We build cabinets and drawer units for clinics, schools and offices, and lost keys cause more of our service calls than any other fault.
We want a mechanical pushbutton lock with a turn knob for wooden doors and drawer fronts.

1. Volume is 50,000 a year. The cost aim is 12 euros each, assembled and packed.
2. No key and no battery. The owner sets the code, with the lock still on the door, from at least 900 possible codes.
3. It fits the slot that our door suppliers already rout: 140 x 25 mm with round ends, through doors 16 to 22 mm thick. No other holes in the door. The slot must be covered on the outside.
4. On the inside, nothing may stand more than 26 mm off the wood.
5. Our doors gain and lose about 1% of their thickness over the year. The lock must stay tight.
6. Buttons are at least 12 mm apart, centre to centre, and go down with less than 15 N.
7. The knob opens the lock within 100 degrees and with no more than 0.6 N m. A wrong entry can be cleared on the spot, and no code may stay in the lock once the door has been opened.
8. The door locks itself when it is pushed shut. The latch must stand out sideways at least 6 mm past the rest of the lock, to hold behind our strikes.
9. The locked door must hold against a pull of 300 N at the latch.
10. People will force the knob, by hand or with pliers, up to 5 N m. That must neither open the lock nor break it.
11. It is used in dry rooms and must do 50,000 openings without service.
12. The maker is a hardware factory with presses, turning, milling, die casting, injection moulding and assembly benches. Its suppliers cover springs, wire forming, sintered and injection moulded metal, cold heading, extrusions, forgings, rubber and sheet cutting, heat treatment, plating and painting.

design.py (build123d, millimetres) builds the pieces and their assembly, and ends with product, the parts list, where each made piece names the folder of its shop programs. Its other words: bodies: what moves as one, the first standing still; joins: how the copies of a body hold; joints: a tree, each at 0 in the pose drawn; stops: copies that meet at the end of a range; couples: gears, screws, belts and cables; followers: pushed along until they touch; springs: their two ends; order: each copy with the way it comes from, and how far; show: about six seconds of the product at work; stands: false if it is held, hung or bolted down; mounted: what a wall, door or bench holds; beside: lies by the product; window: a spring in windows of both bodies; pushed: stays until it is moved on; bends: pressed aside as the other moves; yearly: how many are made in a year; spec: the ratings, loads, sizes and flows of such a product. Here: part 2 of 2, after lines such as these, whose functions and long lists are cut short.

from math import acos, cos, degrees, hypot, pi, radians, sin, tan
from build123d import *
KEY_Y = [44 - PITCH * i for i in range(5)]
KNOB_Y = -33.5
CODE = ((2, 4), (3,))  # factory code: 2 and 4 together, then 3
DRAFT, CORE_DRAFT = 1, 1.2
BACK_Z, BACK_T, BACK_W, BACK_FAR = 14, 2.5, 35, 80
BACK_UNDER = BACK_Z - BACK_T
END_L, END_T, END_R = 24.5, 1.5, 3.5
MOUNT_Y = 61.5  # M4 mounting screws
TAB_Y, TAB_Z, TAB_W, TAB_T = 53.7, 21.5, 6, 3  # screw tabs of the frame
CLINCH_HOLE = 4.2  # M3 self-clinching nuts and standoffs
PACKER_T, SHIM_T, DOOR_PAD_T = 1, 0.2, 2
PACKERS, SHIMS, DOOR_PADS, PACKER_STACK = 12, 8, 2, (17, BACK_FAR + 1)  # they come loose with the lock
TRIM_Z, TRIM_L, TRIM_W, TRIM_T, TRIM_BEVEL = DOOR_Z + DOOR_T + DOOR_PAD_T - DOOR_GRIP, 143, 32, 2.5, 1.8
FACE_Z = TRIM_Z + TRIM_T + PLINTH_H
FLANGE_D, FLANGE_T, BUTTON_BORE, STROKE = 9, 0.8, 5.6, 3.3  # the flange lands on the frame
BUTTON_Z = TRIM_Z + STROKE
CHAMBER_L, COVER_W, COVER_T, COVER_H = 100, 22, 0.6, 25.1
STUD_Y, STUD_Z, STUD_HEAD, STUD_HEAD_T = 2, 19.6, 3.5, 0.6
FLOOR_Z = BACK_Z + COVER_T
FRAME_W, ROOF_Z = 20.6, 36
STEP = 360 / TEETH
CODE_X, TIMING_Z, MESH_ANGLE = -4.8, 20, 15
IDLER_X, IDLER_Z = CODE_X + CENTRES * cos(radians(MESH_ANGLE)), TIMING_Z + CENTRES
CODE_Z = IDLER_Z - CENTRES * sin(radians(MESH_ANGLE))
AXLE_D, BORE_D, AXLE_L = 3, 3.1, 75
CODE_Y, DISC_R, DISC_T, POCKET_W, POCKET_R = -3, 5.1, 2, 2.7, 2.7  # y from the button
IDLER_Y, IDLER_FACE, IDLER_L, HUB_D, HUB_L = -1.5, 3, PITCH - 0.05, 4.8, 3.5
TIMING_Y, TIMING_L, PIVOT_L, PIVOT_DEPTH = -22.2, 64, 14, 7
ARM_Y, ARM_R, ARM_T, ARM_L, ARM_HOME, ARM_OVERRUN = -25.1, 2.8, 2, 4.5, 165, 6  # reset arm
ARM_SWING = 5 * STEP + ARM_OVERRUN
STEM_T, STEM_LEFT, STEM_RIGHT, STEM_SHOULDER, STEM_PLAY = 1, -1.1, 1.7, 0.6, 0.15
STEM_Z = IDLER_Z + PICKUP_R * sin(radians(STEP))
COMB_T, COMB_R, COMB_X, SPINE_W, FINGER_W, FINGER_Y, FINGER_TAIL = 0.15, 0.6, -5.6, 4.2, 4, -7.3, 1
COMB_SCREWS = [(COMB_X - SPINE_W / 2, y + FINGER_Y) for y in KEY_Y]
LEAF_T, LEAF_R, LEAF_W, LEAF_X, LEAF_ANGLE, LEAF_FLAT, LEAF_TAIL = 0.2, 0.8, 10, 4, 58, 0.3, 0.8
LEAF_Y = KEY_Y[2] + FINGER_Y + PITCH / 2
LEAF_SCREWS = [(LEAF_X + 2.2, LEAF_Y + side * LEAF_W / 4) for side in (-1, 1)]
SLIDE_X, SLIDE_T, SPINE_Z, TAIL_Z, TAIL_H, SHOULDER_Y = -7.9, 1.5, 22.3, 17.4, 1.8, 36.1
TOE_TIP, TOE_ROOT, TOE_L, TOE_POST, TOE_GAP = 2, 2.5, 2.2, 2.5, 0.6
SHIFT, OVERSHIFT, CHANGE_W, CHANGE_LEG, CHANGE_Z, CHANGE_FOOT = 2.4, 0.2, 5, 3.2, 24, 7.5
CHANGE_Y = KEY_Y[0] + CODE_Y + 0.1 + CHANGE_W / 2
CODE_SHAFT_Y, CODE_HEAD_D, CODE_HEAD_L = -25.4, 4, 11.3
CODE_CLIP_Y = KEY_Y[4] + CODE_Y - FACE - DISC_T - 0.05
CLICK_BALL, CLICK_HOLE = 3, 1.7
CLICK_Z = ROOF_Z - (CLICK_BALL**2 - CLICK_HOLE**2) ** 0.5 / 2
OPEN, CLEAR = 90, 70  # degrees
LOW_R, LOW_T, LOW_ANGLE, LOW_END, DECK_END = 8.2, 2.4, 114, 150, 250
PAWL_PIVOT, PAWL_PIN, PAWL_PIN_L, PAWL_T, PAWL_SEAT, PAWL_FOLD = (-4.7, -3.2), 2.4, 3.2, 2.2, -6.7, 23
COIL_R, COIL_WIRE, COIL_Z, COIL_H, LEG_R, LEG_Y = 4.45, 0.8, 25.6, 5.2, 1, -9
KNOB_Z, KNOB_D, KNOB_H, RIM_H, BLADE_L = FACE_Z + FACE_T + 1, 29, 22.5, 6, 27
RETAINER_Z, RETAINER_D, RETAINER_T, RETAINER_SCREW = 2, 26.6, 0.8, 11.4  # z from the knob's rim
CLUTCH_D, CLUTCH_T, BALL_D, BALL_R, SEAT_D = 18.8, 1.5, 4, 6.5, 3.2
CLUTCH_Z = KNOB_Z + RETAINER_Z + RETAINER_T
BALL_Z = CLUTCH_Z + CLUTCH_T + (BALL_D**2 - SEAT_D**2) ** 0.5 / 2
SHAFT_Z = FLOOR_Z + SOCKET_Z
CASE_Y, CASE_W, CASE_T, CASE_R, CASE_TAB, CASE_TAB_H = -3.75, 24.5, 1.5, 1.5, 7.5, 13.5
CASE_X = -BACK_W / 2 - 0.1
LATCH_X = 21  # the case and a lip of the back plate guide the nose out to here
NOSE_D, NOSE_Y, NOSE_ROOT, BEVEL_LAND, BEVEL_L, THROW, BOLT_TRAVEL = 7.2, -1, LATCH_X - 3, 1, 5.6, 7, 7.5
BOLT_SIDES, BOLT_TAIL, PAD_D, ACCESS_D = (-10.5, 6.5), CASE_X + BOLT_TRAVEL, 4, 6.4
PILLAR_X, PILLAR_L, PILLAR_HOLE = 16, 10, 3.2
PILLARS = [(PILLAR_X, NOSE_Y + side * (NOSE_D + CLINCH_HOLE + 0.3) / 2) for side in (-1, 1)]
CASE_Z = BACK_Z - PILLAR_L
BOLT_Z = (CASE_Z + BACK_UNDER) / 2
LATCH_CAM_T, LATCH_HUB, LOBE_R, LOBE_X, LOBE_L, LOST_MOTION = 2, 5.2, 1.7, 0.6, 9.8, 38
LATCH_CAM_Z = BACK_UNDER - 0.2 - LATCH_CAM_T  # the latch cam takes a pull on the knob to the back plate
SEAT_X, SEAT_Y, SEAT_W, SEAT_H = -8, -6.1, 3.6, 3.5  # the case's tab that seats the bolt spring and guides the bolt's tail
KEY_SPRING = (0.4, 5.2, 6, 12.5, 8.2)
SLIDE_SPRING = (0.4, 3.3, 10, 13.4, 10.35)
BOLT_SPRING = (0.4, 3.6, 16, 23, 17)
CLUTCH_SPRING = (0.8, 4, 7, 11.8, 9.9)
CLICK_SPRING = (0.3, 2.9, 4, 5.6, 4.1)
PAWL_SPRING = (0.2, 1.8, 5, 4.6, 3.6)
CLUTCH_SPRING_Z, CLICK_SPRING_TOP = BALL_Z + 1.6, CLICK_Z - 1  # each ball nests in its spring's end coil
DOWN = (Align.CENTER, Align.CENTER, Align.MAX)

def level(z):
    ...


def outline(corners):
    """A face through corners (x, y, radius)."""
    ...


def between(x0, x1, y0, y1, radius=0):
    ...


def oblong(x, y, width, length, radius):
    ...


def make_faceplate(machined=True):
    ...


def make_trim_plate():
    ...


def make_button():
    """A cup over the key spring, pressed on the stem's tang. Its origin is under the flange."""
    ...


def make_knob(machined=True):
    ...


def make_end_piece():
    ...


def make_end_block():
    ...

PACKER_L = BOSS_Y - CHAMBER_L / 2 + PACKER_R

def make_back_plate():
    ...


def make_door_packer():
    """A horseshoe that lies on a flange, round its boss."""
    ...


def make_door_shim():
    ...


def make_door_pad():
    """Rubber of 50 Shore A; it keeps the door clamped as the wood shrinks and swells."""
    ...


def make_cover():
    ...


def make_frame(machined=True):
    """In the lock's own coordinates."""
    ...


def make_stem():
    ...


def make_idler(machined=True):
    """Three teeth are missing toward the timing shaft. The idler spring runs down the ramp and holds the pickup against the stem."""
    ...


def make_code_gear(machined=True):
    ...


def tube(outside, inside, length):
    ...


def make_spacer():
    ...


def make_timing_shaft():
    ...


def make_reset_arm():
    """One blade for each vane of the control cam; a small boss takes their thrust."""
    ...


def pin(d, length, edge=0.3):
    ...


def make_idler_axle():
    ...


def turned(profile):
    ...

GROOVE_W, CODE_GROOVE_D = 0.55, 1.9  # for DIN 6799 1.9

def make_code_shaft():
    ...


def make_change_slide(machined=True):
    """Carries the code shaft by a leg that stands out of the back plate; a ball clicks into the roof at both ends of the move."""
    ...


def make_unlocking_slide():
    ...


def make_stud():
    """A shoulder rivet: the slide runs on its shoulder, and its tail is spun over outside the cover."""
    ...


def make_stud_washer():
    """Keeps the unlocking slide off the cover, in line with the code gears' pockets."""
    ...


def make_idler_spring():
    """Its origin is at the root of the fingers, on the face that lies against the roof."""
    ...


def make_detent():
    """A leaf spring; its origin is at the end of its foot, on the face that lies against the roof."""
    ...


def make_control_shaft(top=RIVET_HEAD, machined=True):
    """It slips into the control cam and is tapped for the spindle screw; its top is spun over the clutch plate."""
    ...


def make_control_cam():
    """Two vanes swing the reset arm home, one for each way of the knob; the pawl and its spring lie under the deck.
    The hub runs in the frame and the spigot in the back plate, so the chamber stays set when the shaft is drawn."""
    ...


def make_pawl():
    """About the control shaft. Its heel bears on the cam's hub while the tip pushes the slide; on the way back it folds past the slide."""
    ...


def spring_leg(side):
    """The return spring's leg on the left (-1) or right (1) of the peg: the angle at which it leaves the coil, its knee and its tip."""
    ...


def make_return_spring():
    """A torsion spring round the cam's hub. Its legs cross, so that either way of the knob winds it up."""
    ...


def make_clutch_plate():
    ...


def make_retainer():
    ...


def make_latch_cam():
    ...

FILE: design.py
def make_bolt():
    """About the control shaft, with z = 0 on the axis of the nose. The full nose reaches 3 under the back plate, so it cannot catch on its edge."""
    r, tip, shoulder = NOSE_D / 2, LATCH_X + THROW, PILLAR_X - CLINCH_HOLE / 2
    top, channel = LATCH_CAM_Z - BOLT_Z - 0.25, LATCH_CAM_Z - BOLT_Z - 2.7
    with BuildPart() as part:
        with BuildSketch(Plane.YZ.offset(shoulder - 1)):
            with Locations((NOSE_Y, 0)):
                Circle(r)
        extrude(amount=tip - shoulder + 1)
        with BuildSketch(Plane.XZ):
            Polygon((tip, r - BEVEL_LAND), (tip - BEVEL_L, -r), (tip, -r), align=None)  # the strike rides on this bevel
            Polygon((0, top), (NOSE_ROOT, top), (NOSE_ROOT + 0.2, r), (0, r), align=None)  # room for the cam
        extrude(amount=CASE_W, both=True, mode=Mode.SUBTRACT)
        for height in (top, 0.02 - r):
            with BuildSketch():
                add(outline(between(BOLT_TAIL, shoulder, *BOLT_SIDES, 1)))
            extrude(amount=height, taper=DRAFT)
        with BuildSketch(Plane.XZ):  # clears the case's bend
            Polygon((BOLT_TAIL, -r), (BOLT_TAIL + CASE_R, -r), (BOLT_TAIL, CASE_R - r), align=None)
        extrude(amount=CASE_W, both=True, mode=Mode.SUBTRACT)
        with BuildSketch(level(top)):  # the lug that the cam draws, and a pad; both bear on the back plate
            add(outline(between(BOLT_TAIL + 0.2, LOBE_X, BOLT_SIDES[0] + 0.2, -LATCH_HUB - 0.6, 0.5)))
            with Locations((BOLT_TAIL + PAD_D / 2 + 0.3, BOLT_SIDES[1] - PAD_D / 2 - 0.3)):
                Circle(PAD_D / 2)
        extrude(amount=r - top, taper=DRAFT)
        with BuildSketch():  # a tunnel for the spring
            add(outline(between(CASE_X, SEAT_X + BOLT_SPRING[4], SEAT_Y - SEAT_W / 2 - 0.1, SEAT_Y + SEAT_W / 2 + 0.1)))
        extrude(amount=-r, taper=-CORE_DRAFT, mode=Mode.SUBTRACT)
        with BuildSketch(level(channel)):  # a channel for the spindle screw's head, and a way in to it
            with Locations((BOLT_TRAVEL / 2 - 0.2, 0)):
                SlotCenterToCenter(BOLT_TRAVEL + 0.2, ACCESS_D)
        extrude(amount=top - channel, taper=-CORE_DRAFT, mode=Mode.SUBTRACT)
        with Locations((0, 0, channel)):
            Cone(ACCESS_D / 2 - 0.1, ACCESS_D / 2 - 0.2, r + channel, align=DOWN, mode=Mode.SUBTRACT)
    return part.part


CASE_NOTCH = oblong(CASE_X - 1, CASE_Y, 2 * (CASE_R + 1.8), CASE_W - 2 * CASE_TAB, 0.75)
SEAT_ROOT = SEAT_X - CASE_T - CASE_R
SEAT_FLAT = pi / 2 * (CASE_R + 0.4 * CASE_T) + SEAT_H - CASE_R
SEAT_WINDOW = between(SEAT_ROOT, SEAT_ROOT + SEAT_FLAT + 1.8, SEAT_Y - SEAT_W / 2 - 1.8, SEAT_Y + SEAT_W / 2 + 1.8, 0.5)


def make_latch_case():
    """About the control shaft, with z = 0 on the face that the bolt slides on."""
    x, t = CASE_X, CASE_T
    with BuildPart() as part:
        with BuildSketch(Plane.XZ.offset(-CASE_Y)):
            add(outline([(LATCH_X, -t, 0), (LATCH_X, 0, 0), (x, 0, CASE_R), (x, CASE_TAB_H - t, 0), (x - t, CASE_TAB_H - t, 0), (x - t, -t, CASE_R + t)]))
        extrude(amount=CASE_W / 2, both=True)
        with BuildSketch():
            add(outline(CASE_NOTCH))
            add(outline(SEAT_WINDOW))
            Circle(ACCESS_D / 2)
            with Locations(*PILLARS):
                Circle(PILLAR_HOLE / 2)
        extrude(amount=CASE_TAB_H, both=True, mode=Mode.SUBTRACT)
        fillet(part.edges().filter_by(Axis.X).group_by(Axis.Z)[-1], 0.75)
        with BuildSketch(Plane.XZ.offset(-SEAT_Y)):
            add(outline([(SEAT_ROOT - 1, -t, 0), (SEAT_X, -t, CASE_R + t), (SEAT_X, SEAT_H, 0), (SEAT_X - t, SEAT_H, 0), (SEAT_X - t, 0, CASE_R), (SEAT_ROOT - 1, 0, 0)]))
        extrude(amount=SEAT_W / 2, both=True)
    return part.part


def make_spring(sizes):
    return tube(sizes[1], sizes[1] - 2 * sizes[0], sizes[4])


# ---- Standard parts


def pan_screw(d, length, head, height):
    return turned([(0, -length), (0.38 * d, -length), (d / 2, 0.12 * d - length), (d / 2, 0), (head / 2, 0), (head / 2, 0.45 * height), (0.3 * head, height), (0, height)])


def e_clip(groove_d, outside, thickness):
    with BuildPart() as part:
        with BuildSketch():
            Circle(outside / 2)
            Circle(groove_d / 2, mode=Mode.SUBTRACT)
            Rectangle(outside, 0.85 * groove_d, align=(Align.MIN, Align.CENTER), mode=Mode.SUBTRACT)
        extrude(amount=thickness)
    return part.part


def code_angle(key):
    """How far the code turns this key's gear: two teeth at its own press, and one at each later press."""
    return sum(STEP * (len(CODE) - n + 1) for n, keys in enumerate(CODE) if key in keys)


FRONT, REAR, OVER = (90, 0, 0), (-90, 0, 0), (180, 0, 0)  # a piece's z points to -y, to +y, down
RIGHT = (0, 90, 0)
BOLT_SPRING_AT = [SEAT_X, KNOB_Y + SEAT_Y, CASE_Z + BOLT_SPRING[1] / 2 + 0.05]

if __name__ == "__main__":
    button, stem, idler, code_gear, spacer = make_button(), make_stem(), make_idler(), make_code_gear(), make_spacer()
    key_spring, clutch_spring, ball = make_spring(KEY_SPRING), make_spring(CLUTCH_SPRING), Sphere(BALL_D / 2)
    packer, shim, pad = make_door_packer(), make_door_shim(), make_door_pad()
    mounting_screw, tab_screw, case_screw = pan_screw(4, 30, 8, 3.1), pan_screw(3, 16, 5.6, 2.4), pan_screw(3, 8, 5.6, 2.4)
    spring_screw, knob_screw = pan_screw(2, 3, 4, 1.6), pan_screw(2, 6, 4, 1.6)
    clinch_nut, pillar = turned([(1.5, -0.9), (2.1, -0.9), (2.1, 0), (3.15, 0), (3.15, 1.5), (1.5, 1.5)]), tube(CLINCH_HOLE, 3, PILLAR_L)
    assembly = Compound(children=[
        Location() * make_frame(),  # Frame-1
        Location((0, 0, BACK_Z)) * make_cover(),  # Cover-1
        Location((0, 0, BACK_UNDER)) * make_back_plate(),  # Back plate-1
        Location((0, -CHAMBER_L / 2, BACK_Z), (0, 0, 180)) * make_end_piece(),  # End piece-1
        Location((0, CHAMBER_L / 2, BACK_Z)) * make_end_block(),  # End block-1
        *[Location((0, side * TAB_Y, TAB_Z + TAB_T)) * tab_screw for side in (1, -1)],  # Tab screw
        *[Location((0, side * TAB_Y, BACK_UNDER), OVER) * clinch_nut for side in (1, -1)],  # Clinch nut
        *[Location((0, side * MOUNT_Y, BACK_UNDER), OVER) * mounting_screw for side in (1, -1)],  # Mounting screw
        Location((0, 0, TRIM_Z)) * make_trim_plate(),  # Trim plate-1
        Location((0, 0, FACE_Z)) * make_faceplate(),  # Faceplate-1
        *[Location((0, y, BUTTON_Z)) * button for y in KEY_Y],  # Button
        *[Location((0, y + STEM_T / 2, STEM_Z), FRONT) * stem for y in KEY_Y],  # Stem
        *[Location((0, y, TRIM_Z)) * key_spring for y in KEY_Y],  # Key spring
        *[Location((IDLER_X, y + IDLER_Y, IDLER_Z), FRONT) * idler for y in KEY_Y],  # Idler
        Location((IDLER_X, CHAMBER_L / 2 - 0.3, IDLER_Z), FRONT) * make_idler_axle(),  # Idler axle-1
        Location((COMB_X, 0, ROOF_Z)) * make_idler_spring(),  # Idler spring-1
        Location((LEAF_X, LEAF_Y, ROOF_Z)) * make_detent(),  # Detent-1
        *[Location((x, y, ROOF_Z - t), OVER) * spring_screw for t, screws in ((COMB_T, COMB_SCREWS), (LEAF_T, LEAF_SCREWS)) for x, y in screws],  # Spring screw
        Location((IDLER_X, TIMING_Y, TIMING_Z), FRONT) * make_timing_shaft(),  # Timing shaft-1
        Location((IDLER_X, CHAMBER_L / 2 - 0.1, TIMING_Z), FRONT) * pin(AXLE_D, PIVOT_L),  # Pivot pin-1
        Location((IDLER_X, ARM_Y, TIMING_Z), FRONT) * make_reset_arm(),  # Reset arm-1
        *[Location((CODE_X, y + CODE_Y, CODE_Z), (90, 0, code_angle(key))) * code_gear for key, y in enumerate(KEY_Y, 1)],  # Code gear
        *[Location((CODE_X, y + CODE_Y + 0.025, CODE_Z), REAR) * spacer for y in KEY_Y[1:]],  # Spacer
        Location((CODE_X, CODE_SHAFT_Y, CODE_Z), REAR) * make_code_shaft(),  # Code shaft-1
        Location((CODE_X, CODE_CLIP_Y, CODE_Z), FRONT) * e_clip(CODE_GROOVE_D, 4.5, 0.5),  # Code clip-1

        Location((CODE_X, CHANGE_Y, CHANGE_Z)) * make_change_slide(),  # Change slide-1

        Location((CODE_X, CHANGE_Y, CLICK_Z)) * Sphere(CLICK_BALL / 2),  # Click ball-1
        Location((CODE_X, CHANGE_Y, CLICK_SPRING_TOP - CLICK_SPRING[4])) * make_spring(CLICK_SPRING),  # Click spring-1
        Location(Plane.YZ.offset(SLIDE_X - SLIDE_T)) * make_unlocking_slide(),  # Unlocking slide-1
        Location((SLIDE_X - SLIDE_T / 2, SHOULDER_Y, TAIL_Z - TAIL_H / 2), REAR) * make_spring(SLIDE_SPRING),  # Slide spring-1
        Location((-COVER_W / 2, STUD_Y, STUD_Z), RIGHT) * make_stud(),  # Stud-1
        Location((COVER_T - COVER_W / 2, STUD_Y, STUD_Z), RIGHT) * make_stud_washer(),  # Stud washer-1
        Location((0, KNOB_Y, SHAFT_Z)) * make_control_shaft(),  # Control shaft-1
        Location((0, KNOB_Y, LATCH_CAM_Z), OVER) * pan_screw(3, 20, 5.6, 2.4),  # Spindle screw-1
        Location((0, KNOB_Y, FLOOR_Z)) * make_control_cam(),  # Control cam-1
        Location((0, KNOB_Y, FLOOR_Z + 0.1)) * make_pawl(),  # Pawl-1
        Location((PAWL_SEAT, KNOB_Y, FLOOR_Z + LOW_T / 2), RIGHT) * make_spring(PAWL_SPRING),  # Pawl spring-1
        Location((0, KNOB_Y, COIL_Z)) * make_return_spring(),  # Return spring-1
        Location((0, KNOB_Y, KNOB_Z)) * make_knob(),  # Knob-1
        Location((0, KNOB_Y, CLUTCH_Z)) * make_clutch_plate(),  # Clutch plate-1
        *[Location((0, KNOB_Y + side * BALL_R, BALL_Z)) * ball for side in (1, -1)],  # Clutch ball
        *[Location((0, KNOB_Y + side * BALL_R, CLUTCH_SPRING_Z)) * clutch_spring for side in (1, -1)],  # Clutch spring
        Location((0, KNOB_Y, KNOB_Z + RETAINER_Z)) * make_retainer(),  # Retainer-1
        *[Location((0, KNOB_Y + side * RETAINER_SCREW, KNOB_Z + RETAINER_Z), OVER) * knob_screw for side in (1, -1)],  # Knob screw
        Location((0, KNOB_Y, LATCH_CAM_Z)) * make_latch_cam(),  # Latch cam-1
        Location((0, KNOB_Y, BOLT_Z)) * make_bolt(),  # Bolt-1
        Location(BOLT_SPRING_AT, RIGHT) * make_spring(BOLT_SPRING),  # Bolt spring-1
        Location((0, KNOB_Y, CASE_Z)) * make_latch_case(),  # Latch case-1
        *[Location((x, KNOB_Y + y, CASE_Z)) * pillar for x, y in PILLARS],  # Pillar
        *[Location((x, KNOB_Y + y, CASE_Z - CASE_T), OVER) * case_screw for x, y in PILLARS],  # Case screw
        *[Location((*PACKER_STACK, n * PACKER_T)) * packer for n in range(PACKERS)],  # Door packer
        *[Location((*PACKER_STACK, PACKERS * PACKER_T + n * SHIM_T)) * shim for n in range(SHIMS)],  # Door shim
        *[Location((*PACKER_STACK, PACKERS * PACKER_T + SHIMS * SHIM_T + n * DOOR_PAD_T)) * pad for n in range(DOOR_PADS)],  # Door pad
    ])

KEYS = range(1, 6)
X, Y, Z = [1, 0, 0], [0, 1, 0], [0, 0, 1]
LEFT, NEAR, BELOW = [-1, 0, 0], [0, -1, 0], [0, 0, -1]
# The gear train once the code has been entered: only then can the knob draw the bolt, or the change slide move
CODED = {f"idler {n}": code_angle(n) for keys in CODE for n in keys}
ENTERED = {"timing": STEP * len(CODE), **CODED}


def copies(name, count):
    return [f"{name}-{n}" for n in range(1, count + 1)]


def made(name, material, finish, **more):
    return {name: {"folder": name.lower().replace(" ", "_"), "material": material, "finish": finish, **more}}


def joint(name, kind, on, moves, at, axis, span=None, **more):
    return {"name": name, "type": kind, "on": on, "moves": moves, "at": at, "axis": axis, **({"range": span} if span else {}), **more}


def spring(copy, first, start, second, way, sizes):
    return {"copy": copy, "from": [first, start], "to": [second, [p + w * sizes[4] for p, w in zip(start, way)]]}


def put(names, way=None, travel=40, **more):
    return {"put": [names] if isinstance(names, str) else names, **({"from": way, "travel": travel} if way else {}), **more}


def leg_tip(side):
    return list(Vector(0, KNOB_Y, COIL_Z) + spring_leg(side)[2])


def press(n):
    """Press n of the code: its idlers turn one tooth alone, then one more with the timing shaft and the idlers already engaged."""
    keys = [f"key {key}" for key in CODE[n]]
    engaged = {f"idler {key}": STEP * (n - m + 2) for m in range(n + 1) for key in CODE[m]}
    return [
        {"move": {**dict.fromkeys(keys, STEM_Z - IDLER_Z), **{f"idler {key}": STEP for key in CODE[n]}}, "seconds": 0.25},
        {"move": {**dict.fromkeys(keys, STROKE), **engaged, "timing": STEP * (n + 1)}, "seconds": 0.25},
        {"move": dict.fromkeys(keys, 0), "seconds": 0.3},
    ]


PACKING = copies("Door packer", PACKERS) + copies("Door shim", SHIMS) + copies("Door pad", DOOR_PADS)

product = {
    "name": "Five-button mechanical cabinet lock",
    "yearly": 50000,
    "pieces": {
        **made("Frame", "zinc", "zinc"),
        **made("Cover", "steel DC01", "zinc steel"),
        **made("Back plate", "structural steel S355", "zinc steel"),
        **made("End piece", "zinc", "zinc"),
        **made("End block", "zinc", "zinc"),
        **made("Trim plate", "ABS", "black plastic"),
        **made("Faceplate", "zinc", "chrome"),
        **made("Button", "zinc", "black paint"),
        **made("Stem", "steel C45", "blackened steel"),
        **made("Idler", "zinc", "zinc"),
        **made("Idler axle", "stainless steel 420", "stainless steel"),
        **made("Idler spring", "stainless spring steel 301", "stainless steel", flexible=True),
        **made("Detent", "stainless spring steel 301", "stainless steel", flexible=True),
        **made("Timing shaft", "brass C360", "brass"),
        **made("Reset arm", "case-hardening steel 16MnCr5", "blackened steel"),
        **made("Code gear", "zinc", "zinc"),
        **made("Spacer", "brass C260", "brass"),
        **made("Code shaft", "bolt steel 23MnB4", "zinc steel"),
        **made("Change slide", "zinc", "zinc"),
        **made("Unlocking slide", "steel C45", "blackened steel"),
        **made("Stud", "cold-heading steel C10C", "zinc steel", set=True),
        **made("Stud washer", "steel DC01", "zinc steel"),
        **made("Control shaft", "cold-heading steel C10C", "zinc steel", set=True),
        **made("Control cam", "case-hardening steel 16MnCr5", "blackened steel"),
        **made("Pawl", "case-hardening steel 16MnCr5", "blackened steel"),
        **made("Pawl spring", "spring steel", "steel"),
        **made("Return spring", "spring steel", "steel", flexible=True),
        **made("Knob", "zinc", "black paint"),
        **made("Clutch plate", "steel C45", "blackened steel"),
        **made("Retainer", "steel C45", "blackened steel"),
        **made("Latch cam", "steel C45", "blackened steel"),
        **made("Bolt", "zinc", "nickel"),
        **made("Latch case", "structural steel S355", "zinc steel"),
        **made("Door packer", "PVC", "black plastic"),
        **made("Door shim", "PVC", "black plastic"),
        **made("Door pad", "rubber EPDM", "black rubber"),
        **made("Key spring", "spring steel", "steel"),
        **made("Slide spring", "spring steel", "steel"),
        **made("Click spring", "spring steel", "steel"),
        **made("Clutch spring", "spring steel", "steel"),
        **made("Bolt spring", "spring steel", "steel"),
        # The machine screws come with a locking patch on the thread, which their names don't say
        "Mounting screw": {"bought": "ISO7045 M4x30"},
        "Spindle screw": {"bought": "ISO7045 M3x20"},
        "Tab screw": {"bought": "ISO7045 M3x16"},
        "Case screw": {"bought": "ISO7045 M3x8"},
        "Spring screw": {"bought": "ISO7045 M2x3"},
        "Knob screw": {"bought": "ISO7045 M2x6"},
        "Clinch nut": {"bought": "CLINCH M3"},
        "Pillar": {"bought": "STANDOFF M3x10"},
        "Pivot pin": {"bought": "ISO2338 3x14"},
        "Code clip": {"bought": "DIN6799 1.9"},
        "Clutch ball": {"bought": "BALL 4"},
        "Click ball": {"bought": "BALL 3"},
    },
    "bodies": {
        "frame": ["Frame-1"],
        **{f"key {n}": [f"Button-{n}", f"Stem-{n}"] for n in KEYS},
        **{f"idler {n}": [f"Idler-{n}"] for n in KEYS},
        **{f"code gear {n}": [f"Code gear-{n}"] for n in KEYS},
        "timing": ["Timing shaft-1", "Reset arm-1"],
        "code shaft": ["Code shaft-1", "Code clip-1", "Change slide-1", *copies("Spacer", 4)],  # the spacers are loose on the shaft
        "click ball": ["Click ball-1"],
        "slide": ["Unlocking slide-1"],
        "control": ["Control shaft-1", "Control cam-1", "Latch cam-1", "Clutch plate-1", "Spindle screw-1"],
        "pawl": ["Pawl-1"],
        "knob": ["Knob-1", "Retainer-1", *copies("Knob screw", 2)],
        **{f"ball {n}": [f"Clutch ball-{n}"] for n in (1, 2)},
        "bolt": ["Bolt-1"],
    },
    "joins": [
        *[[copy, "Back plate-1", "press"] for copy in copies("Clinch nut", 2) + copies("Pillar", 2)],
        *[[f"Stem-{n}", f"Button-{n}", "press"] for n in KEYS],
        ["Control shaft-1", "Clutch plate-1", "stake"],
        ["Idler axle-1", "Frame-1", "press"],
        ["Pivot pin-1", "Frame-1", "press"],
        ["Reset arm-1", "Timing shaft-1", "press"],
        ["Stud-1", "Cover-1", "stake"],
        ["Code shaft-1", "Change slide-1", "press"],
    ],
    "joints": [
        *[joint(f"key {n}", "slide", "frame", f"key {n}", [0, y, FACE_Z], BELOW, [0, STROKE], after={f"idler {n}": 2 * STEP, "timing": STEP}) for n, y in zip(KEYS, KEY_Y)],
        *[joint(f"idler {n}", "hinge", "frame", f"idler {n}", [IDLER_X, y + IDLER_Y, IDLER_Z], NEAR, [0, 6 * STEP], holds_by=["Idler spring-1", f"Idler-{n}"]) for n, y in zip(KEYS, KEY_Y)],
        joint("timing", "hinge", "frame", "timing", [IDLER_X, 0, TIMING_Z], Y, [-ARM_OVERRUN, ARM_SWING], holds_by=["Detent-1", "Timing shaft-1"]),
        joint("change", "slide", "frame", "code shaft", [CODE_X, 0, CODE_Z], NEAR, [-OVERSHIFT, SHIFT], after=ENTERED, holds_by=["Click ball-1", "Frame-1"]),  # a detent, which a thumb overcomes
        joint("click", "slide", "code shaft", "click ball", [CODE_X, CHANGE_Y, CLICK_Z], BELOW, [0, 0.4]),
        *[joint(f"code gear {n}", "hinge", "code shaft", f"code gear {n}", [CODE_X, y + CODE_Y, CODE_Z], Y) for n, y in zip(KEYS, KEY_Y)],
        joint("knob", "hinge", "frame", "control", [0, KNOB_Y, TRIM_Z], BELOW, [-CLEAR, OPEN], after=CODED),
        joint("pawl", "hinge", "control", "pawl", [PAWL_PIVOT[0], KNOB_Y + PAWL_PIVOT[1], FLOOR_Z], BELOW, [0, PAWL_FOLD]),
        joint("clutch", "hinge", "control", "knob", [0, KNOB_Y, CLUTCH_Z], BELOW, holds_by=["Clutch ball-1", "Clutch plate-1"]),
        *[joint(f"ball {n}", "slide", "knob", f"ball {n}", [0, KNOB_Y + side * BALL_R, BALL_Z], Z, [0, 0.9]) for n, side in ((1, 1), (2, -1))],
        joint("slide", "slide", "frame", "slide", [SLIDE_X, STUD_Y, STUD_Z], Y, [0, TOE_GAP + TOE_L]),
        joint("bolt", "slide", "frame", "bolt", [0, KNOB_Y + NOSE_Y, BOLT_Z], LEFT, [0, BOLT_TRAVEL]),
    ],
    "stops": [
        *[{"joint": f"key {n}", "at": 0, "between": [f"Stem-{n}", "Frame-1"]} for n in KEYS],
        *[{"joint": f"key {n}", "at": STROKE, "between": [f"Button-{n}", "Frame-1"]} for n in KEYS],
        *[{"joint": "knob", "at": at, "between": ["Control cam-1", "Frame-1"]} for at in (-CLEAR, OPEN)],
        *[{"joint": "timing", "at": at, "between": ["Reset arm-1", "Frame-1"]} for at in (-ARM_OVERRUN, ARM_SWING)],
        {"joint": "pawl", "at": 0, "between": ["Pawl-1", "Control cam-1"]},
        {"joint": "slide", "at": 0, "between": ["Unlocking slide-1", "Frame-1"]},
        {"joint": "bolt", "at": 0, "between": ["Bolt-1", "Pillar-1"]},
        {"joint": "bolt", "at": BOLT_TRAVEL, "between": ["Bolt-1", "Latch case-1"]},
        {"joint": "change", "at": -OVERSHIFT, "between": ["Change slide-1", "Frame-1"]},
        {"joint": "change", "at": SHIFT, "between": ["Change slide-1", "Back plate-1"]},
    ],
    # While the change slide is pushed over, the code gears are out of mesh and stand still on the toes
    "couples": [{"follows": f"code gear {n}", "drive": f"idler {n}", "ratio": 1, "between": [f"Code gear-{n}", f"Idler-{n}"]} for n in KEYS],
    "followers": [
        *[{"joint": f"idler {n}", "between": [f"Idler-{n}", f"Stem-{n}", "Timing shaft-1"], "pushed": True} for n in KEYS],
        {"joint": "timing", "between": ["Timing shaft-1", *copies("Idler", 5)], "pushed": True},
        {"joint": "timing", "between": ["Reset arm-1", "Control cam-1"], "pushed": True},
        {"joint": "slide", "between": ["Unlocking slide-1", "Pawl-1"], "toward": -1},  # on the way back the slide folds the pawl instead
        {"joint": "bolt", "between": ["Bolt-1", "Latch cam-1"], "toward": -1},
        {"joint": "click", "between": ["Click ball-1", "Frame-1"], "toward": -1},
        *[{"joint": f"ball {n}", "between": [f"Clutch ball-{n}", "Clutch plate-1"], "toward": -1} for n in (1, 2)],
    ],
    "bends": [["Detent-1", "Timing shaft-1"], *[["Idler spring-1", f"Idler-{n}"] for n in KEYS]],
    "springs": [
        *[spring(f"Key spring-{n}", "frame", [0, y, TRIM_Z], f"key {n}", Z, KEY_SPRING) for n, y in zip(KEYS, KEY_Y)],
        *[spring(f"Clutch spring-{n}", f"ball {n}", [0, KNOB_Y + side * BALL_R, CLUTCH_SPRING_Z], "knob", Z, CLUTCH_SPRING) for n, side in ((1, 1), (2, -1))],
        spring("Slide spring-1", "slide", [SLIDE_X - SLIDE_T / 2, SHOULDER_Y, TAIL_Z - TAIL_H / 2], "frame", Y, SLIDE_SPRING),
        spring("Click spring-1", "click ball", [CODE_X, CHANGE_Y, CLICK_SPRING_TOP], "code shaft", BELOW, CLICK_SPRING),
        spring("Pawl spring-1", "pawl", [PAWL_SEAT, KNOB_Y, FLOOR_Z + LOW_T / 2], "control", X, PAWL_SPRING),
        spring("Bolt spring-1", "frame", BOLT_SPRING_AT, "bolt", X, BOLT_SPRING),
        {"copy": "Return spring-1", "from": ["frame", leg_tip(1)], "to": ["control", leg_tip(-1)], "window": True},
    ],
    "order": [
        put("Frame-1"),
        put(copies("Stem", 5), BELOW),
        put(copies("Key spring", 5), Z),
        put(copies("Button", 5), Z),
        put(["Idler spring-1", "Detent-1"], BELOW),
        put(copies("Spring screw", 7), BELOW),
        put("Return spring-1", BELOW),
        *[put(f"Idler-{n}", BELOW) for n in KEYS],
        put("Idler axle-1", Y, 80),
        put("Timing shaft-1", BELOW),
        put("Pivot pin-1", Y),
        put("Reset arm-1", path=[[0, -6.5, 0], [0, 0, -20]]),
        {"group": "change", "steps": [put("Change slide-1"), put("Click spring-1", Z), put("Click ball-1", Z)]},
        put("@change", BELOW),
        put(copies("Code gear", 5), [-cos(radians(MESH_ANGLE)), 0, -sin(radians(MESH_ANGLE))]),
        put(copies("Spacer", 4), LEFT),
        put("Code shaft-1", Y, 85),
        put("Code clip-1", LEFT),
        {"group": "cam", "steps": [put("Control cam-1"), put("Pawl-1", BELOW), put("Pawl spring-1", BELOW)]},
        put("@cam", BELOW),
        {"group": "cover", "steps": [put("Cover-1"), put("Stud washer-1", Z), put("Unlocking slide-1", Z), put("Stud-1", X, 7), put("Slide spring-1", Y)]},
        put("@cover", BELOW),
        put(["End piece-1", "End block-1"], BELOW),
        {"group": "back", "steps": [put("Back plate-1"), put(copies("Clinch nut", 2), BELOW), put(copies("Pillar", 2), Z)]},
        put("@back", BELOW),
        put(copies("Tab screw", 2), Z),
        put("Latch cam-1", BELOW),
        put("Bolt-1", BELOW),
        put("Bolt spring-1", BELOW),
        put("Latch case-1", BELOW),
        put(copies("Case screw", 2), BELOW),
        {"group": "shaft", "steps": [put("Clutch plate-1"), put("Control shaft-1", BELOW)]},
        {"group": "knob", "steps": [
            put("Knob-1"), put(copies("Clutch spring", 2), BELOW), put(copies("Clutch ball", 2), BELOW), put("@shaft", BELOW),
            put("Retainer-1", BELOW, 60), put(copies("Knob screw", 2), BELOW, 60)]},
        # From here on, the steps are those of mounting the lock on its door
        put("Trim plate-1", Z),
        put("Faceplate-1", Z),
        put(copies("Mounting screw", 2), BELOW),
        put("@knob", Z, 60),
        put("Spindle screw-1", BELOW),
        *[put(copy, Z) for copy in PACKING],
    ],
    "show": [
        *[move for n in range(len(CODE)) for move in press(n)],
        {"move": {"knob": 50}, "seconds": 0.8},
        {"move": {"knob": 70, **{name: angle - ENTERED["timing"] for name, angle in ENTERED.items()}}, "seconds": 0.4},  # the low vane clears the code
        {"move": {"knob": OPEN, **dict.fromkeys(ENTERED, 0)}, "seconds": 0.4},  # the idler spring finishes each idler's last tooth
        {"move": {"knob": 50, "pawl": PAWL_FOLD}, "seconds": 0.4},
        {"move": {"knob": 0}, "seconds": 0.4},
        {"move": {"pawl": 0}, "seconds": 0.1},
        {"move": {"knob": -CLEAR}, "seconds": 0.5},
        {"move": {"knob": 0}, "seconds": 0.4},
        {"move": {"clutch": 180}, "seconds": 1.2},  # without the code the knob only slips, after 18 degrees of lost motion
    ],
    "beside": PACKING,
    "stands": False,
    "mounted": ["End piece-1", "End block-1", "Trim plate-1"],  # the mounting screws clamp the door between these
    "spec": {
        "size": [None, CHAMBER_L / 2 + END_L + PACKER_STACK[1] + PACKER_L, None],
        "grams": 490,
        "work": [{"drive": "knob", "by": "hand", "out": "bolt", "travel": THROW, "newtons": 15}],
        "loads": [
            {"on": "Bolt-1", "newtons": 300, "way": BELOW, "at": [LATCH_X + THROW / 2, KNOB_Y + NOSE_Y, BOLT_Z + NOSE_D / 2]},  # a pull on the locked door
            {"joint": "knob", "newton_metres": 1.4},  # the clutch slips
        ],
    },
}
